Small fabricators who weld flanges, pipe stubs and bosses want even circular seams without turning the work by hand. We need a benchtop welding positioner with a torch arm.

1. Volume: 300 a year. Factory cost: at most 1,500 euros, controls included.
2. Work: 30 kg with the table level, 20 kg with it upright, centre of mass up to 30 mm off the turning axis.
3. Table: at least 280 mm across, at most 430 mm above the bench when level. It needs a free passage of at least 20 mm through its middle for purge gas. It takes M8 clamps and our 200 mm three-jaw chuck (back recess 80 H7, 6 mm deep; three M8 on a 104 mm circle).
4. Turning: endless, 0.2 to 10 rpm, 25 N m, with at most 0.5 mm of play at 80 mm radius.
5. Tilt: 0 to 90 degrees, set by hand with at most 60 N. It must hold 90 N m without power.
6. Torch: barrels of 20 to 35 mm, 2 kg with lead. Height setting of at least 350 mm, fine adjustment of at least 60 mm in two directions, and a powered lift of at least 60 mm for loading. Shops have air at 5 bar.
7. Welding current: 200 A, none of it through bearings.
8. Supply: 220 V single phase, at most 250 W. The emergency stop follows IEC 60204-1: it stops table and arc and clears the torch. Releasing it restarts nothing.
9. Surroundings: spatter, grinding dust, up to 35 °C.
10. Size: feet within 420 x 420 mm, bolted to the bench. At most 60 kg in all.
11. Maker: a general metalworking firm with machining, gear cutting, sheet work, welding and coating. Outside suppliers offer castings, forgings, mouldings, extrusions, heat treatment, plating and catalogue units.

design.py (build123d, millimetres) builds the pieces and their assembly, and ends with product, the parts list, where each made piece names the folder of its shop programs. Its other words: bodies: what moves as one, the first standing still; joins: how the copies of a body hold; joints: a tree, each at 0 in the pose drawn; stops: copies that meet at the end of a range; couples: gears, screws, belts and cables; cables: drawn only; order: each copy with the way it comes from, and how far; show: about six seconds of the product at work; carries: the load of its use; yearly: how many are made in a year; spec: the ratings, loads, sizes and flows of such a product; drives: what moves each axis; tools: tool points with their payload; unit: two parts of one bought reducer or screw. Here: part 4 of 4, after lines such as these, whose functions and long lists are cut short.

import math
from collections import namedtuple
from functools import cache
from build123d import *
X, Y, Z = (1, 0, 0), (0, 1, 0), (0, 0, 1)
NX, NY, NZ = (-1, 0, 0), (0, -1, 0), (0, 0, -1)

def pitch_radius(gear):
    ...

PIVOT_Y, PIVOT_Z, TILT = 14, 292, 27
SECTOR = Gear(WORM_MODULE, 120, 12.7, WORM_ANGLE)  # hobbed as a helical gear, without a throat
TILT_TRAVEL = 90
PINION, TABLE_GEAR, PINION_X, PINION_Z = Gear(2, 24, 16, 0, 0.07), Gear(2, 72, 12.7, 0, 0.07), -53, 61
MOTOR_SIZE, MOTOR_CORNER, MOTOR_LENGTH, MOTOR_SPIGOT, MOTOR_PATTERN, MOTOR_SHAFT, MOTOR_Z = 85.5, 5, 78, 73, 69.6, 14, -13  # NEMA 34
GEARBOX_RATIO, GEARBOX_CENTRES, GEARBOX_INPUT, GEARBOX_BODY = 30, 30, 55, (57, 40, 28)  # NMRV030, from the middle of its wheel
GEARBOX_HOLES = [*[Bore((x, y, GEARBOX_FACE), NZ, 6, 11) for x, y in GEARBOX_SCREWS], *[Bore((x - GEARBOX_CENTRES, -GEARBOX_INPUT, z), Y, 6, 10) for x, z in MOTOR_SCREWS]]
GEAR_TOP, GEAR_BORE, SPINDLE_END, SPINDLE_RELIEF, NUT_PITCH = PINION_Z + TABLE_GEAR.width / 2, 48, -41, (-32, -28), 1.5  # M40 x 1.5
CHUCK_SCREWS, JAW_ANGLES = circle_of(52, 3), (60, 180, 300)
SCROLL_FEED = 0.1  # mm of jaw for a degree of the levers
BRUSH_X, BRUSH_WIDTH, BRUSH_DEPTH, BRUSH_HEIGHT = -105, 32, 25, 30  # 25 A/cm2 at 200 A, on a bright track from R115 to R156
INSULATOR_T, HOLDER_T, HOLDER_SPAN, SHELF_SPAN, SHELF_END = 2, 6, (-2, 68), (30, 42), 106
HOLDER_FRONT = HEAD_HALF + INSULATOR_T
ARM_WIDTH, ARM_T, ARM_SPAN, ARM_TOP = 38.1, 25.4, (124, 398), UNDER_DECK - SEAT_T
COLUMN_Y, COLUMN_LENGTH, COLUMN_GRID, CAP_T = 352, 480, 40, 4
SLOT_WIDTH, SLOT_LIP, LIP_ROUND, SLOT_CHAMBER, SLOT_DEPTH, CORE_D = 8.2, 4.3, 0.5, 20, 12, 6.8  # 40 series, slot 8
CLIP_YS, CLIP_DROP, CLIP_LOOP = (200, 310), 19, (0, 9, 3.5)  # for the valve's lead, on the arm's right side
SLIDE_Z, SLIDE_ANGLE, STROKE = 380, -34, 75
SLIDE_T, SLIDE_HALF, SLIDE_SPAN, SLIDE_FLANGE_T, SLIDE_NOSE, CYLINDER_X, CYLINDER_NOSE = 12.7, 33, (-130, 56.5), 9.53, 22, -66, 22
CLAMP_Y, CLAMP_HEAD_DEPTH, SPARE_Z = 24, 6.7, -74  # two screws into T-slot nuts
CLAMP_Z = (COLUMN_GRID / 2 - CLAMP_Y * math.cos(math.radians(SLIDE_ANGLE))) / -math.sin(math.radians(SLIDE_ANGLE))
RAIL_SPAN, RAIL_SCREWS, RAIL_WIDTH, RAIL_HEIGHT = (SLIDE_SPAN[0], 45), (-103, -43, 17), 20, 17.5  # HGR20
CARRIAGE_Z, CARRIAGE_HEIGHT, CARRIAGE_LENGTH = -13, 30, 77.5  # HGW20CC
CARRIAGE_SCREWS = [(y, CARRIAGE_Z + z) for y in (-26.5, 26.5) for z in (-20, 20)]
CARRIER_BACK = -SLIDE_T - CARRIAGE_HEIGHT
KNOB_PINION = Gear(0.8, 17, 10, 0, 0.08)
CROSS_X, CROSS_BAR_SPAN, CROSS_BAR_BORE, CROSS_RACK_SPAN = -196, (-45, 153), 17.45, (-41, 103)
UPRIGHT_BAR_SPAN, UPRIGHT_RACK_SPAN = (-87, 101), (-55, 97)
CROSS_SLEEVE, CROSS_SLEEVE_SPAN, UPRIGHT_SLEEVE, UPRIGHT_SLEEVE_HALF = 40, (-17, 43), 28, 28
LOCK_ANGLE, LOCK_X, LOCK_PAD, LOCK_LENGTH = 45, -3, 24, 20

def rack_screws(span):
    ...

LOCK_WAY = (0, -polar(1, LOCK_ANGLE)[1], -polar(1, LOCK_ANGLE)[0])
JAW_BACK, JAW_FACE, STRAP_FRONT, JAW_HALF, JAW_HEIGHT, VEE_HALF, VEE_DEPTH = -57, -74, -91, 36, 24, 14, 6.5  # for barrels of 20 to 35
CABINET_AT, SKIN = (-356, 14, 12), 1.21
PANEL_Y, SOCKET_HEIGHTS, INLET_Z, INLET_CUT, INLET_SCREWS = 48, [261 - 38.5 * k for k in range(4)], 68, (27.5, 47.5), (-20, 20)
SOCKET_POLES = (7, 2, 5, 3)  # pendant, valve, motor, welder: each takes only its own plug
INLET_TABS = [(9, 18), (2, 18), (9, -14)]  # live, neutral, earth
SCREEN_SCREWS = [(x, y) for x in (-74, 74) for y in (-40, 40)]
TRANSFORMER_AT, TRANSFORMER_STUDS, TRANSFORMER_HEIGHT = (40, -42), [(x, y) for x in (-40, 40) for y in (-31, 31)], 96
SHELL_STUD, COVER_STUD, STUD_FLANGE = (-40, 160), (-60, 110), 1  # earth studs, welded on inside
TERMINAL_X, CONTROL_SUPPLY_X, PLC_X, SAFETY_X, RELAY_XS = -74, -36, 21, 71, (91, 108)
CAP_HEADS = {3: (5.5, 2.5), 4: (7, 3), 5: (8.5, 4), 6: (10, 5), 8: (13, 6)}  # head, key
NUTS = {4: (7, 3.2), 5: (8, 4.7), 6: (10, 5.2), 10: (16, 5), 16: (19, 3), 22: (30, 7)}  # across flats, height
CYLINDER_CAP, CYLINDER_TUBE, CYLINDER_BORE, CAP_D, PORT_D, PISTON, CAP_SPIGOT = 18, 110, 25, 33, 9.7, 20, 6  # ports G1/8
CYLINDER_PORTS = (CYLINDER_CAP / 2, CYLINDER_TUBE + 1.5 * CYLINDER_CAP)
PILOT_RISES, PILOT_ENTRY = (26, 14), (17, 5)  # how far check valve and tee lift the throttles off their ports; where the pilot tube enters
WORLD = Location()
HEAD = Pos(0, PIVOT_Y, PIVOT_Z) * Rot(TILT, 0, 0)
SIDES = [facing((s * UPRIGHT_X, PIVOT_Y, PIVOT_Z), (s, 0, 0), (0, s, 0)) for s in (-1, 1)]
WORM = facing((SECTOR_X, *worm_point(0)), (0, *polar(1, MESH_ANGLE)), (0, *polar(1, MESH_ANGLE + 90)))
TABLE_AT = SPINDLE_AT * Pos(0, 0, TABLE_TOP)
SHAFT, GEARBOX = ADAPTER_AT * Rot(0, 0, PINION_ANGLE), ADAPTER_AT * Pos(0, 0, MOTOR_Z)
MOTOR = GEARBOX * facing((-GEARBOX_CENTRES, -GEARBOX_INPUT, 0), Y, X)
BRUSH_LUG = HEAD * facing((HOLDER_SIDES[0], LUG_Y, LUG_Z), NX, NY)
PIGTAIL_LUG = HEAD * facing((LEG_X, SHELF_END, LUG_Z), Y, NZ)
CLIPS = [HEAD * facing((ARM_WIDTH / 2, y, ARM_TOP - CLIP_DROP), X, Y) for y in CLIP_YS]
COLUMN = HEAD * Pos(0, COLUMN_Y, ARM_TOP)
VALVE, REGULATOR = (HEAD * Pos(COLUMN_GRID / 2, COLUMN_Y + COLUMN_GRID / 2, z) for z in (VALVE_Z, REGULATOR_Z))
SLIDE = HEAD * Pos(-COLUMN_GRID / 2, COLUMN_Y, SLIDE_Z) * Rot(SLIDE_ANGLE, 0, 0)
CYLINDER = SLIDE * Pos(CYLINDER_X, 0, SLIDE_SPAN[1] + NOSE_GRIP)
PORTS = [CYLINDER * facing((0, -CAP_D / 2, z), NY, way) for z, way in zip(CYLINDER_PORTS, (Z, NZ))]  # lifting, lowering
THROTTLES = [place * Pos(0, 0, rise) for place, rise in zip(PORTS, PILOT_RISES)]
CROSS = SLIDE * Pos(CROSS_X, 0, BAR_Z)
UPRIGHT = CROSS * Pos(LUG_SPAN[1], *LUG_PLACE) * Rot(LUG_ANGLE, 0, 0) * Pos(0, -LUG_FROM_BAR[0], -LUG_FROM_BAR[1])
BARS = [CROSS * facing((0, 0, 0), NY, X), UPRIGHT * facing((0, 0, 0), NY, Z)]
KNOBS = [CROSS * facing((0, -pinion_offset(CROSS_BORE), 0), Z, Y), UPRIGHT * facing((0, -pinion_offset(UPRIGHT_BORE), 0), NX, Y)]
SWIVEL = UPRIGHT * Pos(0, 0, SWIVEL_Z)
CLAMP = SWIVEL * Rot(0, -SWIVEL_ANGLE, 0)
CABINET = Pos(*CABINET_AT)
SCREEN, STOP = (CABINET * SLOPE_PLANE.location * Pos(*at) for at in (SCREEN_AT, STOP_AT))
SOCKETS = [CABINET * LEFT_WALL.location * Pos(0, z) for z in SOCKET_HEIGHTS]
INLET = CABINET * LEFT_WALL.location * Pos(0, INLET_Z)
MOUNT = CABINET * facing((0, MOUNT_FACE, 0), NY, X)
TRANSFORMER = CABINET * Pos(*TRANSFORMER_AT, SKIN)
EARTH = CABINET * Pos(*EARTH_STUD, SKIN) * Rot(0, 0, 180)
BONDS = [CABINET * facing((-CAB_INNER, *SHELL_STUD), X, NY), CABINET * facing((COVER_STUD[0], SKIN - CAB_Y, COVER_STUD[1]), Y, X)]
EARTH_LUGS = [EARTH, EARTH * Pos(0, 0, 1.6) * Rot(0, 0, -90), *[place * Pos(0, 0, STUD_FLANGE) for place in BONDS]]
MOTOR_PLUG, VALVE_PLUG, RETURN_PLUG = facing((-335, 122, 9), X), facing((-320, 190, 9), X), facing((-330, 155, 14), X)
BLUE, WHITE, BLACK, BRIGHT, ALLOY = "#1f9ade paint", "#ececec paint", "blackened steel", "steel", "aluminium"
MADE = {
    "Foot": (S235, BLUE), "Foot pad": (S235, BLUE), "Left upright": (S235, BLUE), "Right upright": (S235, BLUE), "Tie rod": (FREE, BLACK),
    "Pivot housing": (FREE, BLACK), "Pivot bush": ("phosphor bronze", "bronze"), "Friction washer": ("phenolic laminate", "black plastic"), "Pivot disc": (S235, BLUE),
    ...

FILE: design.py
STANDARD = {
    "ISO4762 M3x8": ["Cross rack screw"], "ISO4762 M3x10": ["Upright rack screw"], "ISO4762 M4x30": ["Valve screw"],
    "ISO4762 M4x40": ["Regulator screw"], "ISO4762 M5x10": ["Pigtail screw"], "ISO4762 M5x20": ["Rail screw", "Holder screw"], "ISO4762 M6x8": ["Guard screw"],
    "ISO7045 M5x45": ["Strap screw"], "ISO4762 M6x12": ["Trunnion screw", "Adapter screw"], "ISO4762 M6x20": ["Motor screw", "Block screw", "Gear screw"], "ISO10642 M5x12": ["Housing screw"],
    "ISO4762 M6x16": ["Case screw", "Slide screw", "Carrier screw"], "ISO4762 M6x25": ["Handle screw"], "ISO4762 M6x35": ["Sector screw"],
    "ISO7380 M6x12": ["Pinion screw"], "ISO7380 M6x16": ["Lug screw"], "ISO7089 M5": ["Holder washer"], "ISO7089 M6": ["Guard washer"], "ISO7089 M8": ["Disc washer"],
    "ISO4762 M8x16": ["Tie rod screw"], "ISO4762 M8x25": ["Chuck screw", "Lug bolt"], "ISO4762 M8x35": ["Arm screw"], "ISO4762 M8x45": ["Column screw"],
    "CLINCH M4": ["Apron nut"], "CLINCH M5": ["Holder nut"], "ISO7380 M4x8": ["Apron screw"], "ISO7380 M5x10": ["Pivot screw"], "ISO7380 M8x16": ["Disc screw"], "ISO10642 M6x16": ["Table screw"],
    "ISO4762 M3x6": ["Screen screw"], "ISO7045 M4x8": ["Mounting screw", "Clip screw"], "ISO7045 M5x30": ["Ear screw"], "ISO4026 M5x10": ["Hand wheel screw"], "ISO4762 M6x10": ["Bar set screw"],
    "TAPPING 2.9x9.5": ["Inlet screw"], "TAPPING 3.5x6.5": ["Device screw", "DIN screw"], "TAPPING 4.2x9.5": ["Cover screw", "Floor screw", "Foot screw"],
    "ISO4032 M4": ["Earth nut", "Supply nut"], "ISO7040 M5": ["Ear nut"], "ISO4032 M6": ["Handle nut"], "ISO4035 M10x1.25": ["Rod nut"], "DIN315 M5": ["Wing nut"],
    "ISO2338 3x14": ["Knob pin"], "ISO2338 4x24": ["Socket pin"], "ISO2338 4x28": ["Barrel pin"], "ISO2338 5x24": ["Swing pin"],
    "ISO2338 6x12": ["Trunnion dowel"], "ISO2338 6x35": ["Sector dowel"], "ISO2338 6x40": ["Brush guide"], "STANDOFF M4x8": ["Standoff"], "STUD M4x12": ["Earth stud", "Supply stud"],
}
BLACK_SCREWS = ["Apron screw", "Bar set screw", "Carrier screw", "Chuck screw", "Lug bolt", "Rail screw", "Tie rod screw"]


def thread(d, pitch, start, end, male=False):
    return {"male": male, "d": d, "pitch": pitch, "from": list(start), "to": list(end)}


def unit(name, material, finish, grams, *threads, **more):
    return {"bought": name, "material": material, "finish": finish, "grams": grams, **({"threads": list(threads)} if threads else {}), **more}


STEPPER, CHUCK = "NEMA 34 stepper motor 86 x 78, 4.5 N m, 4.2 A, keyed shaft", "three-jaw welding chuck 200 mm, lever scroll with jaw rack set"
WORM_GEARBOX = "worm gearbox NMRV030, 30:1, 20 N m, play 30 arcmin, NEMA 34 flange, bores 14, throated bronze wheel, sealed and oiled for life"
TILT_BEARING = "angular contact ball bearing 7001 AC-2RS, 12 x 28 x 8"
AIR_CYLINDER, THROTTLE = "double-acting air cylinder 25 x 75, cushioned, 10 bar", "elbow throttle G1/8 for 6 mm tube"
AIR_VALVE = "5/2 solenoid valve G1/8, 24 V 3 W, spring return, with plug, fittings and silencers"
LINEAR_BLOCK, TOUCH_SCREEN = "linear guide carriage HGW20CC with wipers", "touch screen 4.3 inch, 24 V 5 W, RS-422"
STOP_BUTTON, INLET_UNIT = "emergency stop button 22 mm, twist release", "mains inlet C14 250 V 10 A with two-pole rocker switch and 5 A slow fuse"
PANEL_SOCKETS = ("Pendant socket", "Valve socket", "Motor socket", "Welder socket")
port = lambda z: thread(PORT_D, 0.907, (0, -CAP_D / 2, z), (0, 7 - CAP_D / 2, z))
pilot_threads = lambda rise: (thread(PORT_D, 0.907, (0, 0, 0), (0, 0, -6), True), thread(PORT_D, 0.907, (0, 0, rise), (0, 0, rise - 7)))
UNITS = {
    "Stepper stator": unit(STEPPER, "steel", "black paint", 1650), "Stepper rotor": unit(STEPPER, "steel", BRIGHT, 650),
    "Gearbox case": unit(WORM_GEARBOX, "aluminium", ALLOY, 780, *[thread(6, 1, hole.at, Vector(hole.at) + Vector(hole.way) * hole.depth) for hole in GEARBOX_HOLES]),
    "Gearbox worm": unit(WORM_GEARBOX, "steel", BRIGHT, 190), "Gearbox wheel": unit(WORM_GEARBOX, "phosphor bronze", "bronze", 330),
    "Tilt bearing outer": unit(TILT_BEARING, "steel", BRIGHT, 14), "Tilt bearing inner": unit(TILT_BEARING, "steel", BRIGHT, 7),
    "Disc spring": unit("disc spring washer 41.5 x 25.5 x 0.5, free height 1.4, 110 N at 0.7", "spring steel", BLACK, 3.3),
    "Spindle bearing outer": unit("ball bearing 6008-2Z", "steel", BRIGHT, 125), "Spindle bearing inner": unit("ball bearing 6008-2Z", "steel", BRIGHT, 65),
    "Lip seal": unit("radial shaft seal 48 x 68 x 7", "rubber NBR", "black rubber", 20),
    "Spindle nut": unit("self-locking slotted nut KMK 8, M40 x 1.5", "steel", BRIGHT, 100, thread(40, NUT_PITCH, (0, 0, 0), (0, 0, 11))),
    "Wheel key": unit("parallel key DIN 6885 A 5 x 5 x 40", "steel", BRIGHT, 8), "Pinion key": unit("parallel key DIN 6885 A 5 x 5 x 18", "steel", BRIGHT, 3.5),
    "Pinion washer": unit("washer DIN 440 M6", "steel", "zinc steel", 5.5),
    "Hand wheel": unit("hand wheel 140 mm with handle, steel hub, bore 10", "bakelite", "black plastic", 330, thread(5, 0.8, (5, 0, 11), (14, 0, 11))),
    "Chuck body": unit(CHUCK, "cast iron", "#12705a paint", 3100), "Chuck scroll": unit(CHUCK, "steel", BLACK, 1400), "Chuck jaw": unit(CHUCK, "steel", BLACK, 330),
    "Brush": unit("copper-graphite brush 32 x 25 x 30, 200 A, with pigtail", "copper", "#77706e paint", 125),
    "Insulating sleeve": unit("insulating shoulder bush M5, glass-phenolic, 180 C", "phenolic laminate", "brown plastic", 0.4), "Return lug": unit("tubular cable lug 35 mm2 M6", "copper", "copper", 12),
    "Pigtail lug": unit("tubular cable lug 25 mm2 M5", "copper", "copper", 8), "Cable clip": unit("P-clip for 5 mm cable, M4", "PA6", "black plastic", 0.8),
    "Return plug": unit("welding cable plug 35-50, 300 A", "rubber", "black rubber", 110),
    "Motor plug": unit("keyed cable plug GX16, 5 poles, 5 A", "zinc", "chrome", 16), "Valve plug": unit("keyed cable plug GX16, 2 poles, 7 A", "zinc", "chrome", 15),
    "Column cap": unit("end cap for 40 x 80 profile", "PA6-GF30", "black plastic", 17),
    "Slide slot nut": unit("T-slot nut M6, slot 8", "steel", "zinc steel", 10, thread(6, 1, (0, 0, -1), (0, 0, -SLOT_LIP - 4.5))),
    "Valve slot nut": unit("T-slot nut M4, slot 8", "steel", "zinc steel", 11, thread(4, 0.7, (0, 0, -1), (0, 0, -SLOT_LIP - 4.5))),
    "Air valve": unit(AIR_VALVE, "aluminium", ALLOY, 160), "Solenoid coil": unit(AIR_VALVE, "PA6 V0", "black plastic", 65),
    "Regulator": unit("air regulator G1/8, 0.5 to 7 bar, with fittings", "aluminium", ALLOY, 150),
    "Rail": unit("linear guide rail HGR20 x 175", "steel", "chrome", 390),
    "Carriage": unit(LINEAR_BLOCK, "steel", BRIGHT, 370, *[thread(6, 1, (CARRIER_BACK, y, z), (CARRIER_BACK + 10, y, z)) for y, z in CARRIAGE_SCREWS]),
    "Carriage cap": unit(LINEAR_BLOCK, "acetal (POM)", "black plastic", 15),
    "Cylinder nose": unit(AIR_CYLINDER, "aluminium", "#2a3040 paint", 70, thread(CYLINDER_NOSE, 1.5, (0, 0, 0), (0, 0, -22), True), port(CYLINDER_PORTS[0])),
    "Cylinder tube": unit(AIR_CYLINDER, "aluminium", "#e6e4e4 paint", 55), "Cylinder tail": unit(AIR_CYLINDER, "aluminium", "#2a3040 paint", 60, port(CYLINDER_PORTS[1])),
    "Piston rod": unit(AIR_CYLINDER, "steel", "chrome", 125, thread(10, 1.25, (0, 0, -22.5), (0, 0, -52), True)),
    "Nose nut": unit("thin nut M22 x 1.5", "steel", "zinc steel", 22, thread(CYLINDER_NOSE, 1.5, (0, 0, 0), (0, 0, NUTS[22][1]))),
    "Check valve": unit("pilot-operated check valve G1/8, with manual bleed, for 4 mm pilot tube", "brass", "brass", 35, *pilot_threads(PILOT_RISES[0])),
    "Pilot tee": unit("tee G1/8 for 4 mm pilot tube", "brass", "brass", 20, *pilot_threads(PILOT_RISES[1])),
    "Throttle": unit(THROTTLE, "brass", "brass", 12, thread(PORT_D, 0.907, (0, 0, 0), (0, 0, -6), True)), "Throttle elbow": unit(THROTTLE, "PBT-GF30", "dark grey plastic", 5),
    "Lock screw": unit("wing screw DIN 316 M5 x 20", "steel", "zinc steel", 8, thread(5, 0.8, (0, 0, 0), (0, 0, -LOCK_LENGTH), True)),
    "Swing bolt": unit("eye bolt DIN 444 LB M5 x 50", "steel", "zinc steel", 11, thread(5, 0.8, (0, -12, 0), (0, -50, 0), True)),
    "Handle": unit("bridge handle, 180 mm centres", "PA6-GF30", "black plastic", 95), "Rubber foot": unit("screw-on rubber foot 26 x 12", "rubber", "black rubber", 6),
    "Screen housing": unit(TOUCH_SCREEN, "PC-ABS V0", "#44484c plastic", 290, *[thread(3, 0.5, (x, y, 0), (x, y, 5.5)) for x, y in SCREEN_SCREWS]),
    "Screen foil": unit(TOUCH_SCREEN, "PET", "#8794a8 plastic", 8), "Screen glass": unit(TOUCH_SCREEN, "glass", "#1c1e26 plastic", 7),
    "Stop collar": unit(STOP_BUTTON, "zinc", "chrome", 30, thread(22, 1, (0, 0, 0), (0, 0, -14), True)), "Stop mushroom": unit(STOP_BUTTON, "PA6", "#e8281e plastic", 10),
    "Stop contacts": unit("contact block with ring nut, 2 NC, 250 V 10 A", "PA6 V0", "black plastic", 30, thread(22, 1, (0, 0, -SKIN), (0, 0, -14.5))),
    **{name: unit(f"keyed panel socket GX16, {poles} poles", "zinc", "chrome", 9, thread(16, 1, (0, 0, 0), (0, 0, -9), True), inside="black plastic")
       for name, poles in zip(PANEL_SOCKETS, SOCKET_POLES)},
    "Socket nut": unit("panel nut M16 x 1", "brass", "chrome", 3, thread(16, 1, (0, 0, 0), (0, 0, NUTS[16][1]))),
    "Mains inlet": unit(INLET_UNIT, "PA6 V0", "black plastic", 28), "Mains rocker": unit(INLET_UNIT, "PC V0", "#c01818 plastic", 2),
    "Bonding stud": unit("weld stud ISO 13918 PT M4 x 10", "steel", "copper", 1, thread(4, 0.7, (0, 0, STUD_FLANGE), (0, 0, 10), True)),
    "Earth lug": unit("ring terminal M4, 1.5 mm2", "copper", "zinc steel", 1), "Earth washer": unit("toothed lock washer DIN 6798 A M4", "spring steel", "zinc steel", 0.15),
    "Stepper driver": unit("microstep driver DMA860H, 18 to 80 V AC, 2 to 6 A", "aluminium", "black paint", 510),
    "Mains filter": unit("mains filter 250 V 6 A", "steel", "zinc steel", 110), "Motor supply": unit("control transformer BK-150, 220 V to 36 V, 150 VA, with thermal fuse", "steel", "black paint", 2600),
    "DIN rail": unit("top-hat rail 35 x 7.5 x 224", "steel", "zinc steel", 75), "Terminal block": unit("six clip-on terminals 2.5 mm2, L, N and PE", "PA6 V0", "grey plastic", 55),
    "Control supply": unit("clip-on power supply 230 V to 24 V 36 W", "PC V0", "dark grey plastic", 120),
    "PLC": unit("clip-on PLC, 24 V 6 W, 12 inputs, 8 transistor outputs, 100 kHz", "PC-ABS V0", "light grey plastic", 300),
    "Safety relay": unit("clip-on safety relay 24 V, two channels, monitored reset, force-guided contacts 3 NO and 1 NC, 250 V 6 A", "PA6 V0", "yellow plastic", 190),
    "Relay": unit("relay 24 V, 2 poles 250 V 8 A, in a clip-on socket", "PA6 V0", "#3060b0 plastic", 65),
}


def copies(*items):
    """Names of copies: "Name" is its first, ("Name", 3) its first three, ("Name", 4, 6) those from 4 to 6; "@name" is a group."""
    spans = [(item, 1, 1) if isinstance(item, str) else item if len(item) == 3 else (item[0], 1, item[1]) for item in items]
    return [name if name[0] == "@" else f"{name}-{k}" for name, first, last in spans for k in range(first, last + 1)]


def point(frame, at=(0, 0, 0)):
    return [round(v, 4) for v in (frame * Pos(*at)).position]


def direction(frame, way):
    return [round(v, 6) for v in ((frame * Pos(*way)).position - frame.position).normalized()]


def joint(name, kind, on, moves, frame, way, span=None, at=(0, 0, 0), **more):
    return {"name": name, "type": kind, "on": on, "moves": moves, "at": point(frame, at), "axis": direction(frame, way), **({"range": list(span)} if span else {}), **more}


def put(frame, way, travel, *items, **more):
    return {"put": copies(*items), "from": direction(frame, way), "travel": travel, **more}


def moved(frame, moves, *items):
    return {"put": copies(*items), "path": [[v * Vector(move).length for v in direction(frame, move)] for move in moves]}


def group(name, first, *steps):
    return {"group": name, "steps": [{"put": copies(first)}, *steps]}


def bearing(name, k=1):
    return (f"{name} bearing outer", k, k), (f"{name} bearing inner", k, k)


def earthed(stud, k):
    return [put(stud, Z, 20, (name, n, n)) for name, n in (("Earth lug", k + 1), ("Earth washer", k), ("Earth nut", k))]


def cable(d, finish, *places):
    return {"d": d, "finish": finish, "through": [[body, point(frame, at), direction(frame, way)] for body, frame, at, way in places]}


def link(d, finish, a, b):
    """A lead that arches in front of the mounting plate, from one terminal (x, z, depth) to another."""
    return cable(d, finish, *arch(d, a, b), ("frame", MOUNT, b, NZ))


def arch(d, a, b):
    span = math.dist(a[:2], b[:2])
    reach = max(a[2], b[2]) + min(span / 2, 45)
    return ("frame", MOUNT, a, Z), ("frame", MOUNT, ((a[0] + b[0]) / 2, (a[1] + b[1]) / 2, reach), (b[0] - a[0], b[1] - a[1], 0))


def earth_wire(k, terminal, *way):
    """From an earth lug to its terminal."""
    return cable(2.4, EARTH_WIRE, ("frame", EARTH_LUGS[k], (0, -17.1, 2.6), NY), *[("frame", MOUNT, *place) for place in way], ("frame", MOUNT, terminal, NZ))


def socket_lead(d, terminal, k):
    """From a terminal to the back of a panel socket; the leads of the relays first rise past the safety relay."""
    turn_in, behind = (-106, SOCKET_HEIGHTS[k], 58), terminal[0] > SAFETY_X
    start = (*terminal[:2], 108) if behind else terminal
    return cable(d, SIGNAL, *[("frame", MOUNT, terminal, Z)] * behind, *arch(d, start, turn_in), ("frame", MOUNT, turn_in, NZ), ("frame", SOCKETS[k], (0, 0, -9), Z))


def transformer_lead(core, terminal, at, *way):
    return cable(2.4, core, ("frame", MOUNT, terminal, Z), *[("frame", MOUNT, *place) for place in way], ("frame", TRANSFORMER, (*at, TRANSFORMER_HEIGHT), NZ))


def stop_lead(k):
    """One channel: two cores from the safety relay to a contact of the stop button."""
    return cable(3, SIGNAL, ("frame", MOUNT, (78 - 7 * k, 236, 102), Z), ("frame", MOUNT, (91, 238, 116 + 7 * k), X), ("frame", MOUNT, (104 + 8 * k, 241, 100), NZ),
                 ("frame", MOUNT, (104 + 8 * k, 266, 52), Y), ("frame", STOP, (8 * k - 4, 0, -45), Z))


def air_tube(k, *way):
    """From a throttle, round the cylinder and down behind the column, then up again to its port on the valve."""
    loop = [((30 + 8 * k, 70 + 8 * k, 0), (0.3, 0.05, -1)), ((48 + 8 * k, 72 + 8 * k, -85), NZ), ((30 + 4 * k, 66 + k, -108 - 8 * k), (-1, -0.4, 0)),
            ((11, 62 - 8 * k, -85), Z), ((11, 62 - 8 * k, -22 - 12 * k), Z), ((11, 31, 9 - 18 * k), NY)]
    return cable(6, "clear", ("bracket", THROTTLES[k], (27.5, 0, 7), X), *[("bracket", CYLINDER, *place) for place in way], *[("head", VALVE, *place) for place in loop])


LIVE, NEUTRAL, EARTH_WIRE, PLUS, MINUS, SIGNAL = "brown plastic", "blue plastic", "green plastic", "red plastic", "black plastic", "grey plastic"


RACK_FEED = math.pi * pitch_radius(KNOB_PINION) / 180
HEAD_R = CAP_HEADS[3][0] / 2
CROSS_RANGE = (rack_screws(CROSS_RACK_SPAN)[0] + HEAD_R - CROSS_SLEEVE_SPAN[0], rack_screws(CROSS_RACK_SPAN)[1] - HEAD_R - CROSS_SLEEVE_SPAN[1])
HEIGHT_RANGE = (rack_screws(UPRIGHT_RACK_SPAN)[0] + HEAD_R + UPRIGHT_SLEEVE_HALF - 0.2, rack_screws(UPRIGHT_RACK_SPAN)[1] - HEAD_R - UPRIGHT_SLEEVE_HALF + 0.2)
NUT_REACH = 8 + abs(CLAMP_Y * math.sin(math.radians(SLIDE_ANGLE)) + CLAMP_Z * math.cos(math.radians(SLIDE_ANGLE)))
SETTING_RANGE = (ARM_TOP - SLIDE_Z + NUT_REACH, ARM_TOP + COLUMN_LENGTH - SLIDE_Z - NUT_REACH)
TILT_RANGE, SCROLL_RANGE = (-TILT, TILT_TRAVEL - TILT), (-90, 400)

product = {
    "name": "Welding positioner with air torch slide",
    "yearly": 300,
    "pieces": {
        **{name: {"folder": name.lower().replace(" ", "_"), "material": material, "finish": finish} for name, (material, finish) in MADE.items()},
        **{name: {"bought": size, **({"finish": BLACK} if name in BLACK_SCREWS else {})} for size, names in STANDARD.items() for name in names},
        **UNITS,
    },
    "bodies": {
        "frame": copies("Foot"),
        "tilt worm": copies("Tilt worm", ("Tilt bearing inner", 2), "Hand wheel", "Hand wheel screw"),
        "head": copies(
            "Head channel", ("Cheek", 2), "Arm seat", "Guard floor", "Gear guard", "Guard lid", ("Guard ear", 2), ("Guard washer", 2), ("Guard screw", 2),
            "Apron", ("Apron nut", 6), ("Apron screw", 6), "Left trunnion", "Right trunnion", "Tilt sector", "Stop pin", "Trunnion dowel",
            "Sector dowel", ("Trunnion screw", 4), ("Sector screw", 4), ("Disc spring", 2), ("Pivot disc", 2), ("Disc washer", 2), ("Disc screw", 2),
            "Gearbox adapter", ("Adapter screw", 4), "Gearbox case", ("Case screw", 4), "Stepper stator", ("Motor screw", 4),
            "Spindle housing", ("Housing screw", 4), ("Spindle bearing outer", 2), "Lip seal", "Insulator", "Brush holder", ("Insulating sleeve", 2),
            ("Holder washer", 2), ("Holder screw", 2), ("Holder nut", 2), "Brush guide", "Brush spring", "Brush", "Return lug", "Lug screw", "Pigtail lug", "Pigtail screw",
            "Arm", ("Arm screw", 2), "Column", ("Column screw", 2), "Column cap",
            "Air valve", "Solenoid coil", "Regulator", ("Valve slot nut", 4), ("Valve screw", 2), ("Regulator screw", 2), ("Cable clip", 2), ("Clip screw", 2)),
        "rotor": copies("Stepper rotor", "Gearbox worm"),
        "pinion": copies("Pinion shaft", "Gearbox wheel", "Wheel key", "Drive pinion", "Pinion key", ("Pinion washer", 2), ("Pinion screw", 2)),
        "table": copies("Spindle", ("Spindle bearing inner", 2), "Bearing spacer", "Spindle nut", "Table gear", ("Gear screw", 3), "Table", ("Table screw", 6),
                        "Chuck body", "Chuck register", ("Chuck screw", 3)),
        "scroll": copies("Chuck scroll"),
        **{f"jaw {k}": [f"Chuck jaw-{k}"] for k in (1, 2, 3)},
        "bracket": copies("Slide plate", "Slide flange", ("Slide slot nut", 2), ("Slide screw", 2), "Rail", ("Rail screw", 3), "Cylinder nose", "Cylinder tube", "Cylinder tail",
                          "Nose nut", "Check valve", "Pilot tee", ("Throttle", 2), ("Throttle elbow", 2)),
        "carrier": copies("Carrier", "Carriage", ("Carriage cap", 2), ("Carrier screw", 4), "Piston rod", ("Rod nut", 2), "Cross bar", ("Bar set screw", 2), "Cross rack", ("Cross rack screw", 2)),
        "cross slide": copies("Cross housing", "Lock screw", "Upright housing", "Lug bolt", ("Knob bush", 2), ("Ear screw", 2), "Ear nut", "Wing nut"),
        "cross knob": copies("Cross knob", "Knob pinion", "Knob pin"),
        "height knob": copies("Height knob", ("Knob pinion", 2, 2), ("Knob pin", 2, 2)),
        "upright bar": copies("Upright bar", "Upright rack", ("Upright rack screw", 2), "Swivel socket", "Socket pin", ("Ear screw", 3, 3), ("Wing nut", 2, 2)),
        "torch clamp": copies("Clamp body", "Swivel pin", "Barrel pin", "Clamp strap", "Swing bolt", "Swing pin", "Strap screw", ("Wing nut", 3, 3)),
    },
    "joins": [
        # MIG fillets; the seams of cabinet and guard are TIG, ground flush; the bonding studs are stud-welded
        *[[f"Foot pad-{k}", f"Foot-{(k + 1) // 2}", "weld"] for k in (1, 2, 3, 4)],
        *[[a, b, "weld"] for a, b in (("Left upright-1", "Foot-1"), ("Right upright-1", "Foot-2"), ("Doubler-1", "Right upright-1"),
                                       ("Slide flange-1", "Slide plate-1"), ("Cabinet top-1", "Cabinet shell-1"), ("Arm seat-1", "Cheek-2"))],
        *[[name, "Head channel-1", "weld"] for name in copies(("Cheek", 2), "Arm seat", "Guard floor")],
        *[[name, "Gear guard-1", "weld"] for name in copies("Guard lid", ("Guard ear", 2))],
        *[[f"{a}-{k}", f"{b}-{k}", "press"] for k in (1, 2) for a, b in (("Pivot bush", "Pivot housing"), ("Tilt bearing outer", "Worm block"), ("Knob pin", "Knob pinion"))],
        *[[name, seat_, "press"] for seat_, names in {
            "Tilt worm-1": [("Tilt bearing inner", 2)], "Left trunnion-1": ["Trunnion dowel"], "Right trunnion-1": ["Sector dowel"], "Tilt sector-1": ["Stop pin"],
            "Spindle housing-1": [("Spindle bearing outer", 2), "Lip seal"], "Chuck body-1": ["Chuck register"], "Brush holder-1": ["Brush guide"],
            "Apron-1": [("Apron nut", 6)], "Head channel-1": [("Holder nut", 2)], "Column-1": ["Column cap"],
            "Cross housing-1": ["Knob bush"], "Upright housing-1": [("Knob bush", 2, 2)], "Upright bar-1": ["Socket pin"],
            "Clamp body-1": ["Barrel pin", "Swing pin"], "Cabinet shell-1": [("Standoff", 4)], "Cabinet floor-1": ["Earth stud", ("Supply stud", 4)],
        }.items() for name in copies(*names)],
        *[[f"Throttle elbow-{k}", f"Throttle-{k}", "press"] for k in (1, 2)],  # each swivels stiffly on its own O-rings
        ["Bonding stud-1", "Cabinet shell-1", "weld"], ["Bonding stud-2", "Cabinet cover-1", "weld"],
        *[[name, "DIN rail-1", "clamp"] for name in copies("Terminal block", "Control supply", "PLC", "Safety relay", ("Relay", 2))],  # they snap on from the front by their own sprung feet
    ],
    # Screws in the head, the drive and the pivot discs go in with threadlocker.
    # The upper clamp ring's lock nut is set to a drag of 40 N on the bar, so the torch stays up while the wing nut is eased.
    "joints": [
        joint("tilt", "hinge", "frame", "head", HEAD, X, TILT_RANGE),
        joint("hand wheel", "hinge", "frame", "tilt worm", WORM, NZ, [SECTOR.teeth * a for a in TILT_RANGE]),
        joint("table", "hinge", "head", "table", HEAD, Z),
        joint("pinion", "hinge", "head", "pinion", SHAFT, Z),
        joint("rotor", "hinge", "head", "rotor", MOTOR, Z),
        joint("chuck", "hinge", "table", "scroll", TABLE_AT, Z, SCROLL_RANGE, holds_by=["Chuck scroll-1", "Chuck body-1"]),
        *[joint(f"jaw {k}", "slide", "table", f"jaw {k}", TABLE_AT * Rot(0, 0, angle), X, [SCROLL_FEED * a for a in SCROLL_RANGE], (50, 0, 20)) for k, angle in enumerate(JAW_ANGLES, 1)],
        joint("slide setting", "slide", "head", "bracket", HEAD, Z, SETTING_RANGE, (-COLUMN_GRID / 2, COLUMN_Y, SLIDE_Z), holds_by=["Slide slot nut-1", "Column-1"]),
        joint("torch lift", "slide", "bracket", "carrier", SLIDE, NZ, (0, STROKE), (-SLIDE_T - RAIL_HEIGHT / 2, 0, CARRIAGE_Z)),
        joint("cross adjuster", "slide", "carrier", "cross slide", CROSS, X, CROSS_RANGE, holds_by=["Lock screw-1", "Cross bar-1"]),
        joint("cross knob", "hinge", "cross slide", "cross knob", KNOBS[0], Z, [v / RACK_FEED for v in CROSS_RANGE]),
        joint("height adjuster", "slide", "cross slide", "upright bar", UPRIGHT, NZ, HEIGHT_RANGE, holds_by=["Upright housing-1", "Upright bar-1"]),
        joint("height knob", "hinge", "cross slide", "height knob", KNOBS[1], Z, [v / RACK_FEED for v in HEIGHT_RANGE], holds_by=["Upright housing-1", "Upright bar-1"]),
        joint("torch swivel", "hinge", "upright bar", "torch clamp", SWIVEL, Y, holds_by=["Swivel socket-1", "Swivel pin-1"]),
    ],
    "stops": [
        *[{"joint": "tilt", "at": a, "between": ["Stop pin-1", "Doubler-1"]} for a in TILT_RANGE],
        {"joint": "slide setting", "at": SETTING_RANGE[0], "between": ["Slide slot nut-2", "Arm-1"]},
        {"joint": "slide setting", "at": SETTING_RANGE[1], "between": ["Slide slot nut-1", "Column cap-1"]},
        *[{"joint": "torch lift", "at": v, "between": ["Piston rod-1", cap]} for v, cap in ((0, "Cylinder tail-1"), (STROKE, "Cylinder nose-1"))],
        *[{"joint": "cross adjuster", "at": v, "between": ["Cross housing-1", f"Cross rack screw-{k}"]} for k, v in enumerate(CROSS_RANGE, 1)],
        *[{"joint": "height adjuster", "at": v, "between": ["Upright housing-1", f"Upright rack screw-{k}"]} for k, v in enumerate(HEIGHT_RANGE, 1)],
    ],
    "couples": [
        {"follows": "tilt", "drive": "hand wheel", "ratio": 1 / SECTOR.teeth, "between": ["Tilt sector-1", "Tilt worm-1"]},
        {"follows": "pinion", "drive": "table", "ratio": -TABLE_GEAR.teeth / PINION.teeth, "between": ["Drive pinion-1", "Table gear-1"]},
        {"follows": "rotor", "drive": "pinion", "ratio": GEARBOX_RATIO, "between": ["Gearbox worm-1", "Gearbox wheel-1"], "unit": True},
        *[{"follows": f"jaw {k}", "drive": "chuck", "ratio": SCROLL_FEED, "between": [f"Chuck jaw-{k}", "Chuck scroll-1"], "unit": True} for k in (1, 2, 3)],
        {"follows": "cross adjuster", "drive": "cross knob", "ratio": RACK_FEED, "between": ["Cross rack-1", "Knob pinion-1"]},
        {"follows": "height adjuster", "drive": "height knob", "ratio": RACK_FEED, "between": ["Upright rack-1", "Knob pinion-2"]},
    ],
    "drives": [
        # The driver is set to 2 A, which limits the torque. At 10 rpm: 0.8 N m at 900 rpm x 90 x 0.58 = 42 N m; the worm locks itself.
        # Stalled at welding speed: 1.5 N m x 30 x 0.5 = 22.5 N m on the gearbox, which bears 25 there, and x 3 x 0.97 = 65 N m at the table.
        {"joint": "table", "by": ["Stepper stator-1", "Stepper rotor-1"], "rated": 25, "peak": 65, "speed": 60, "brake": False},
        # bore 25, rod 10, at 5 bar: 245 N down and 206 N up, less a fifth for the seals; without air the check valve holds the slide up
        {"joint": "torch lift", "by": ["Cylinder tube-1", "Piston rod-1"], "rated": 165, "peak": 206, "speed": 100, "brake": True},
    ],
    "tools": [{"on": "Chuck body-1", "at": point(TABLE_AT, (30, 0, 70)), "payload_kg": 30}, {"on": "Clamp body-1", "at": point(CLAMP, (0, JAW_FACE, 0)), "payload_kg": 2}],
    # Rails: 220 V, 1.2 A from the inlet, through its 5 A fuse, its rocker and the filter to the terminals, in 1.5 mm2
    #        36 V AC, 4 A from the motor supply, a transformer that the safety relay switches; 24 V, 1.5 A from the control supply
    # Earth: from the inlet to the floor's stud and on to the terminals; from these to the shell, the cover and the transformer's core, and by their rail to the mounting plate
    # Stop button: one NC contact in each channel of the safety relay. Its three NO paths carry the transformer's mains, the 24 V of both relays and the valve,
    #        and the welder's start line: the motor and the arc drop out, and the torch rises off the work. Its NC path is a PLC input, which ends the cycle and clears all outputs.
    #        Releasing the button starts nothing: the relay stays out until the screen's reset key pulses it through a PLC output, and the cycle then needs a new start.
    # Stepper, 2 A a phase: driver, 5-pole socket, 4 x 1 mm2 and shield; step and direction come from the PLC, which counts 400 pulses a degree from where each weld starts
    # Lift valve, 24 V 0.13 A: relay 2, 2-pole socket, 2 x 0.5 mm2; welder's start contact: relay 1, 3-pole socket; pendant: PLC inputs, 7-pole socket
    # Screen: 24 V and RS-422 from the PLC; welding return, 200 A: table, brush, insulated holder, 35 mm2 lead, past all bearings
    # Air, 5 bar: from the regulator through the valve to both throttles, in 6 mm tube, which hangs in a loop for the whole slide setting
    #        A 4 mm tube from the lowering port opens the check valve on the lifting port
    "cables": [
        cable(8, "black rubber", ("head", MOTOR, (0, MOTOR_SIZE / 2 + 4, -16), Y), ("frame", WORLD, (-95, 150, 135), (-0.1, 0.75, -0.65)), ("frame", WORLD, (-185, 286, 4), (-0.8, 0.55, 0)),
              ("frame", WORLD, (-305, 316, 4), NX), ("frame", WORLD, (-408, 208, 4), NY), ("frame", MOTOR_PLUG, (0, 0, 0), Z)),
        cable(11, "black rubber", ("head", BRUSH_LUG, (0, -32.5, 6.1), NY), ("frame", WORLD, (-126, 165, 170), (-0.1, 0.4, -1)), ("frame", WORLD, (-215, 272, 5.5), (-0.8, 0.55, 0)),
              ("frame", WORLD, (-305, 298, 5.5), NX), ("frame", WORLD, (-392, 216, 5.5), NY), ("frame", RETURN_PLUG, (0, 0, 0), Z)),
        cable(5, "black rubber", ("head", VALVE, (11, 35, 40), NZ), ("head", VALVE, (23, 35, 0), NZ), ("head", COLUMN, (10, 44, 120), NZ), ("head", COLUMN, (10, 44, 30), NZ),
              ("head", COLUMN, (25, 36, -2), (0.2, -1, -0.7)), *[("head", place, CLIP_LOOP, NX) for place in CLIPS[::-1]],
              ("head", HEAD, (8, 165, -28), (-1, -0.2, -0.8)), ("frame", WORLD, (-110, 205, 150), (-0.5, 0.2, -1)),
              ("frame", WORLD, (-230, 256, 2.5), (-0.85, 0.5, 0)), ("frame", WORLD, (-305, 281, 2.5), NX), ("frame", WORLD, (-372, 232, 2.5), NY), ("frame", VALVE_PLUG, (0, 0, 0), Z)),
        cable(7, "black rubber", ("head", HEAD, (BRUSH_X - 10, HOLDER_FRONT + HOLDER_T + BRUSH_DEPTH, 68), Y), ("head", HEAD, (BRUSH_X - 10, 123, 68), Y), ("head", HEAD, (-91, 147, 68), X),
              ("head", HEAD, (-67, 129, 52), (0, -0.75, -0.66)), ("head", PIGTAIL_LUG, (0, -25.9, 4.6), Y)),
        cable(6, "clear", ("head", REGULATOR, (16, -14, 31), Z), ("head", VALVE, (11, -24, -16), Z)),
        cable(4, "clear", *[("bracket", place, (PILOT_ENTRY[0], 0, PILOT_ENTRY[1]), way) for place, way in zip(PORTS, (X, NX))]),
        air_tube(0, ((20, -13, 62), (0.75, 0.66, 0)), ((42, 30, 35), (0.25, 0.45, -1)), ((57, 62, -30), (0.2, 0.3, -1))),
        air_tube(1, ((22, -10, 78), (0.6, 0.7, -0.6)), ((46, 42, 40), (0.25, 0.5, -1)), ((62, 74, -30), (0.2, 0.3, -1))),
        *[cable(2.4, core, ("frame", INLET, (*INLET_TABS[k], -24), NZ), ("frame", MOUNT, (-98 + k * 6, 84, 52), (0.3, -0.3, 1)), ("frame", MOUNT, (-94 + 8 * k, 70, 64), NY), ("frame", MOUNT, (-94 + 8 * k, 58, 31), NZ))
          for k, core in enumerate((LIVE, NEUTRAL))],
        cable(2.4, EARTH_WIRE, ("frame", INLET, (*INLET_TABS[2], -24), NZ), ("frame", CABINET, (-100, 26, 30), (0, -0.5, -1)), ("frame", EARTH, (0, -17.1, 2.6), Y)),
        earth_wire(1, (-89, 169, 36), ((-78, 100, 100), Y)), earth_wire(2, (-83, 211, 36), ((-105, 235, 90), (0.5, 0, -1))),
        earth_wire(3, (-83, 169, 36), ((-20, 200, 135), (0, 0.3, -1)), ((-60, 190, 100), (-0.6, -0.5, -0.6))),  # long enough to lay the cover aside
        link(2.4, LIVE, (-78, 58, 31), (-71, 169, 36)), link(2.4, NEUTRAL, (-70, 58, 31), (-59, 169, 36)),
        link(2.4, LIVE, (-77, 211, 36), (-48, 228, 50)), link(2.4, NEUTRAL, (-65, 211, 36), (-40, 228, 50)),
        link(2.4, LIVE, (-71, 211, 36), (64, 236, 102)), transformer_lead(LIVE, (64, 144, 102), (20, -13)),
        transformer_lead(NEUTRAL, (-65, 169, 36), (0, -13), ((-55, 165, 85), (0.5, -0.1, 1))), transformer_lead(EARTH_WIRE, (-89, 211, 36), (-20, -13), ((-72, 195, 90), (0.6, -0.5, 0.8))),
        *[transformer_lead(PLUS, (TRANSFORMER_AT[0] + x + 25, 110, 51), (x, 13)) for x in (10, 22)],
        link(2, PLUS, (-32, 152, 50), (0, 152, 63)), link(2, MINUS, (-24, 152, 50), (8, 152, 63)),
        link(4, SIGNAL, (-26, 228, 50), (64, 229, 102)), stop_lead(0), stop_lead(1),
        cable(5, SIGNAL, ("frame", MOUNT, (10, 228, 63), Z), ("frame", MOUNT, (-5, 236, 98), (-0.4, 0.5, 0.7)), ("frame", SCREEN, (10, -30, -26), Z)),
        link(3, SIGNAL, (64, 151, 102), (28, 152, 63)), link(3, SIGNAL, (78, 144, 102), (112, 154, 54)), link(2, PLUS, (106, 154, 54), (86, 154, 54)),
        link(2, SIGNAL, (71, 229, 102), (96, 226, 54)), link(4, SIGNAL, (20, 152, 63), (-20, 110, 51)),
        *[cable(3, SIGNAL, ("frame", MOUNT, (x, 152, 63), Z), ("frame", MOUNT, (x, 154, 105), Z), ("frame", MOUNT, ((x + to) / 2, 157, 105 + (to - x) / 2), X),
                ("frame", MOUNT, (to, 160, 105), NZ), ("frame", MOUNT, (to, 161, 54), NZ)) for x, to in zip((50, 40), RELAY_XS)],
        socket_lead(4, (-5, 228, 63), 0), socket_lead(4, (RELAY_XS[1], 220, 54), 1), socket_lead(5, (0, 110, 51), 2), socket_lead(4, (RELAY_XS[0], 219, 54), 3),
    ],
    "order": [
        *[group(name, ("Foot", k, k), put(WORLD, NZ, 20, ("Foot pad", 2 * k - 1, 2 * k)), put(WORLD, Z, 20, web_), *more, put(side, Z, 20, ("Pivot housing", k, k)),
                put(side, NZ, 20, ("Pivot screw", 3 * k - 2, 3 * k)), put(side, NZ, 30, ("Pivot bush", k, k)))
          for k, name, web_, side, more in ((1, "left side", "Left upright", SIDES[0], []),
                                            (2, "right side", "Right upright", SIDES[1], [put(WORLD, NX, 20, "Doubler")]))],
        group("pinion", "Pinion shaft", put(SHAFT, X, 20, "Wheel key", "Pinion key"), put(HEAD, Z, 30, "Drive pinion"), put(HEAD, Z, 20, "Pinion washer"), put(HEAD, Z, 30, "Pinion screw")),
        {"group": "reducer", "steps": [
            {"put": copies("Gearbox case", "Gearbox worm", "Gearbox wheel")}, put(HEAD, NY, 50, "Stepper stator", "Stepper rotor"), put(HEAD, NY, 90, ("Motor screw", 4)),
            put(HEAD, Z, 30, "Gearbox adapter"), put(HEAD, Z, 30, ("Case screw", 4))]},
        {"group": "chuck", "steps": [{"put": copies("Chuck body", "Chuck scroll", ("Chuck jaw", 3))}, put(HEAD, NZ, 20, "Chuck register")]},
        group("guard", "Gear guard", put(HEAD, Z, 20, "Guard lid"), put(HEAD, NZ, 20, ("Guard ear", 2))),
        group("spindle", "Spindle", put(HEAD, NZ, 130, "Table gear"), put(HEAD, Z, 30, ("Gear screw", 3))),
        group("sector", "Tilt sector", put(HEAD, X, 20, "Stop pin")),
        group("apron", "Apron", put(HEAD, Y, 10, ("Apron nut", 4)), put(HEAD, NY, 10, ("Apron nut", 5, 6))),
        group("head", "Head channel", put(HEAD, NX, 20, "Cheek"), put(HEAD, X, 20, ("Cheek", 2, 2)), put(HEAD, NZ, 70, "Arm seat"), put(HEAD, Z, 20, "Guard floor"), put(HEAD, NY, 10, ("Holder nut", 2)),
              put(HEAD, NX, 20, "Left trunnion"), put(HEAD, NX, 40, "Trunnion dowel", ("Trunnion screw", 4)), put(HEAD, X, 20, "Right trunnion"), put(HEAD, X, 70, "@sector"),
              put(HEAD, X, 80, "Sector dowel", ("Sector screw", 4)), put(HEAD, Z, 130, "Spindle housing"), put(HEAD, NZ, 70, ("Housing screw", 4)),
              put(HEAD, Z, 60, *bearing("Spindle", 2)), put(HEAD, Z, 40, "Lip seal"), put(HEAD, NZ, 130, "@reducer"), put(HEAD, Z, 70, ("Adapter screw", 4)),
              put(HEAD, Z, 140, "@spindle"), put(HEAD, NZ, 90, "Bearing spacer"), put(HEAD, NZ, 45, *bearing("Spindle")), put(HEAD, NZ, 30, "Spindle nut"),
              put(HEAD, Z, 140, "@pinion"), put(HEAD, NZ, 20, ("Pinion washer", 2, 2)), put(HEAD, NZ, 30, ("Pinion screw", 2, 2)),
              put(HEAD, Z, 70, "@guard"), put(HEAD, Z, 60, ("Guard washer", 2)), put(HEAD, Z, 70, ("Guard screw", 2)), put(HEAD, NZ, 90, "@apron"),
              put(HEAD, NY, 20, ("Apron screw", 4)), put(HEAD, Y, 20, ("Apron screw", 5, 6)), put(HEAD, Y, 50, "Insulator"), put(HEAD, Y, 50, "Brush holder"),
              put(HEAD, Y, 40, ("Insulating sleeve", 2)), put(HEAD, Y, 50, ("Holder washer", 2)), put(HEAD, Y, 70, ("Holder screw", 2)), put(HEAD, Z, 60, "Brush guide"), put(HEAD, Z, 50, "Brush spring"),
              put(HEAD, Z, 40, "Brush"), put(HEAD, NX, 30, "Return lug"), put(HEAD, NX, 30, "Lug screw"), put(HEAD, Y, 20, "Pigtail lug"), put(HEAD, Y, 30, "Pigtail screw")),
        group("tilt drive", "Tilt worm", put(WORM, NZ, 20, *bearing("Tilt")), put(WORM, Z, 110, *bearing("Tilt", 2)), put(WORM, NZ, 30, "Worm block"),
              put(WORM, Z, 110, ("Worm block", 2, 2)), put(WORM, Z, 40, "Hand wheel"), put(WORM, X, 20, "Hand wheel screw")),
        group("bracket", "Slide plate", put(SLIDE, Z, 20, "Slide flange"), put(SLIDE, NX, 90, "Rail"), put(SLIDE, NX, 40, ("Rail screw", 3))),
        group("carrier", "Carrier", put(SLIDE, X, 20, "Carriage", ("Carriage cap", 2)), put(SLIDE, NX, 50, ("Carrier screw", 4))),
        group("adjuster", "Cross housing", put(CROSS, X, 50, "Upright housing"), put(CROSS, NX, 40, "Lug bolt")),
        group("clamp", "Clamp body", put(CLAMP, NX, 30, "Swing bolt"), put(CLAMP, Z, 40, "Swing pin"), put(CLAMP, NY, 60, "Clamp strap"), put(CLAMP, NY, 60, "Strap screw"),
              put(CLAMP, NY, 40, ("Wing nut", 3, 3))),
        group("torch bar", "Upright bar", put(BARS[1], Z, 20, "Upright rack"), put(BARS[1], Z, 20, "Upright rack screw"), put(UPRIGHT, NZ, 30, "Swivel socket"),
              put(UPRIGHT, X, 40, "Socket pin"), put(UPRIGHT, X, 40, ("Ear screw", 3, 3)), put(UPRIGHT, NX, 20, ("Wing nut", 2, 2)), put(UPRIGHT, NY, 30, "@clamp"),
              put(UPRIGHT, Y, 70, "Swivel pin"), put(CLAMP, X, 50, "Barrel pin")),
        *[group(f"knob {k}", ("Knob pinion", k, k), put(place, Z, 40, ("Knob bush", k, k)), put(place, Z, 30, name), put(place, Y, 40, ("Knob pin", k, k)))
          for k, place, name in ((1, KNOBS[0], "Cross knob"), (2, KNOBS[1], "Height knob"))],
        group("electrics", "Mounting plate", put(MOUNT, Z, 20, "Stepper driver", "Mains filter", "DIN rail"), put(MOUNT, Z, 60, ("Device screw", 4), ("DIN screw", 2)),
              put(MOUNT, NX, 150, "PLC"), put(MOUNT, NX, 100, "Control supply"), put(MOUNT, NX, 60, "Terminal block"), put(MOUNT, X, 80, "Safety relay"), put(MOUNT, X, 80, ("Relay", 2))),
        group("tray", "Cabinet floor", put(WORLD, NZ, 20, "Earth stud", ("Supply stud", 4), ("Rubber foot", 4)), put(WORLD, NZ, 30, ("Foot screw", 4)), put(WORLD, Z, 30, "Earth lug"), *earthed(EARTH, 1),
              put(WORLD, Z, 40, "Motor supply"), put(WORLD, Z, 100, ("Supply nut", 4))),
        group("cover", "Cabinet cover", put(BONDS[1], Z, 20, ("Bonding stud", 2, 2)), *earthed(BONDS[1], 3)),

        group("cabinet", "Cabinet shell", put(WORLD, Z, 120, "Cabinet top"), put(BONDS[0], Z, 20, "Bonding stud"), *earthed(BONDS[0], 2),
              put(WORLD, Y, 20, ("Standoff", 4)), put(WORLD, Z, 20, "Handle"), put(WORLD, Z, 70, ("Handle screw", 2)),
              put(WORLD, NZ, 20, ("Handle nut", 2)), put(SCREEN, Z, 40, "Screen housing", "Screen foil", "Screen glass"), put(SCREEN, NZ, 35, ("Screen screw", 4)),
              put(STOP, Z, 30, "Stop collar", "Stop mushroom"), put(STOP, NZ, 20, "Stop contacts"), moved(WORLD, [(0, -6, 0), (0, 0, -360)], "@electrics"), put(WORLD, NY, 190, ("Mounting screw", 4)),
              put(WORLD, NX, 30, *PANEL_SOCKETS), put(WORLD, X, 12, ("Socket nut", 4)), put(WORLD, NX, 40, "Mains inlet", "Mains rocker"), put(WORLD, NX, 20, ("Inlet screw", 2)),
              put(WORLD, NZ, 110, "@tray"), put(WORLD, NX, 20, "Floor screw"), put(WORLD, X, 20, ("Floor screw", 2, 2)), put(WORLD, NY, 30, "@cover"), put(WORLD, NY, 20, ("Cover screw", 4))),
        {"put": ["@left side"]},
        put(WORLD, X, 20, ("Tie rod", 2)), put(WORLD, NX, 30, ("Tie rod screw", 2)), put(WORLD, X, 40, "@head"), put(WORLD, X, 70, "@right side"), put(WORLD, X, 30, ("Tie rod screw", 3, 4)),
        *[put(side, Z, 30, (name, k, k)) for name in ("Friction washer", "Disc spring", "Pivot disc", "Disc washer", "Disc screw") for k, side in enumerate(SIDES, 1)],
        put(WORM, NX, 50, "@tilt drive"), put(WORLD, X, 30, ("Block screw", 4)),
        put(HEAD, Y, 90, "Arm"), put(HEAD, Z, 90, ("Arm screw", 2)), put(HEAD, Z, 30, "Table"), put(HEAD, Z, 30, ("Table screw", 6)),
        put(HEAD, Z, 30, "@chuck"), put(HEAD, Z, 70, ("Chuck screw", 3)),
        put(HEAD, Z, 30, "Column"), put(HEAD, NZ, 60, ("Column screw", 2)), put(HEAD, Z, 460, ("Valve slot nut", 4), ("Slide slot nut", 2)), put(HEAD, Z, 30, "Column cap"),
        put(HEAD, X, 20, "Air valve", "Solenoid coil", "Regulator", ("Cable clip", 2)), put(HEAD, X, 20, ("Clip screw", 2)),
        put(HEAD, X, 60, ("Valve screw", 2), ("Regulator screw", 2)), put(HEAD, NX, 30, "@bracket"), put(HEAD, NX, 40, ("Slide screw", 2)),
        put(SLIDE, Z, 70, "Cylinder nose", "Cylinder tube", "Cylinder tail", "Piston rod"), put(SLIDE, NZ, 60, "Nose nut"), put(SLIDE, NZ, 40, "Rod nut"),
        put(SLIDE, NY, 30, "Check valve", "Pilot tee"), put(SLIDE, NY, 30, ("Throttle", 2), ("Throttle elbow", 2)), put(SLIDE, NZ, 180, "@carrier"), moved(SLIDE, [(0, 0, -17), (-50, 0, 0)], ("Rod nut", 2, 2)),
        put(SLIDE, NX, 60, "Cross bar"), put(SLIDE, NZ, 30, ("Bar set screw", 2)), put(BARS[0], Z, 20, "Cross rack"), put(BARS[0], Z, 20, ("Cross rack screw", 2, 2)),
        put(CROSS, NX, 110, "@adjuster"), put(BARS[0], Z, 20, "Cross rack screw"), put(CROSS, tuple(-v for v in LOCK_WAY), 30, "Lock screw"),
        put(UPRIGHT, NZ, 150, "@torch bar"), put(BARS[1], Z, 20, ("Upright rack screw", 2, 2)), put(UPRIGHT, NX, 50, ("Ear screw", 2)), put(UPRIGHT, X, 20, "Ear nut", "Wing nut"),
        put(KNOBS[0], Z, 40, "@knob 1"), put(KNOBS[1], Z, 40, "@knob 2"),
        put(WORLD, NX, 100, "@cabinet"), put(WORLD, Z, 40, "Motor plug", "Valve plug", "Return plug"),
    ],
    "show": [
        {"move": {"chuck": 120}, "seconds": 0.7},
        {"move": {"hand wheel": 18 * SECTOR.teeth, "cross knob": 300, "height knob": 300}, "seconds": 1.3},
        {"move": {"torch lift": STROKE}, "seconds": 0.7},
        {"move": {"table": 370}, "seconds": 2.6, "steady": True},
        {"move": {"torch lift": 0}, "seconds": 0.6},
        {"move": {"hand wheel": -TILT * SECTOR.teeth, "torch swivel": 20}, "seconds": 1.3},
    ],
    "carries": [{"on": ["Chuck body-1"], "newtons": 300}, {"on": ["Clamp body-1"], "newtons": 20}],
    "spec": {
        "grams": 52000,
        "volts": 220,
        "watts": 250,
        "loads": [{"joint": "table", "newton_metres": 25}, {"joint": "tilt", "newton_metres": 110}],  # upright, with column and torch: 81 with 20 kg at the table's face, 110 with its centre 148 above
        "work": [{"drive": "hand wheel", "by": "hand", "out": "tilt", "travel": TILT_TRAVEL, "newtons": 110000}],
        "flows": [{"of": "air", "bar": 5, "in": point(THROTTLES[0], (25, 0, 7)), "out": point(CYLINDER, (0, -8.5, 60)), "bore": 2.5}],
    },
}
product["pieces"]["Spindle"]["threads"] = [thread(40, NUT_PITCH, (0, 0, SPINDLE_END), (0, 0, SPINDLE_RELIEF[0]), True)]
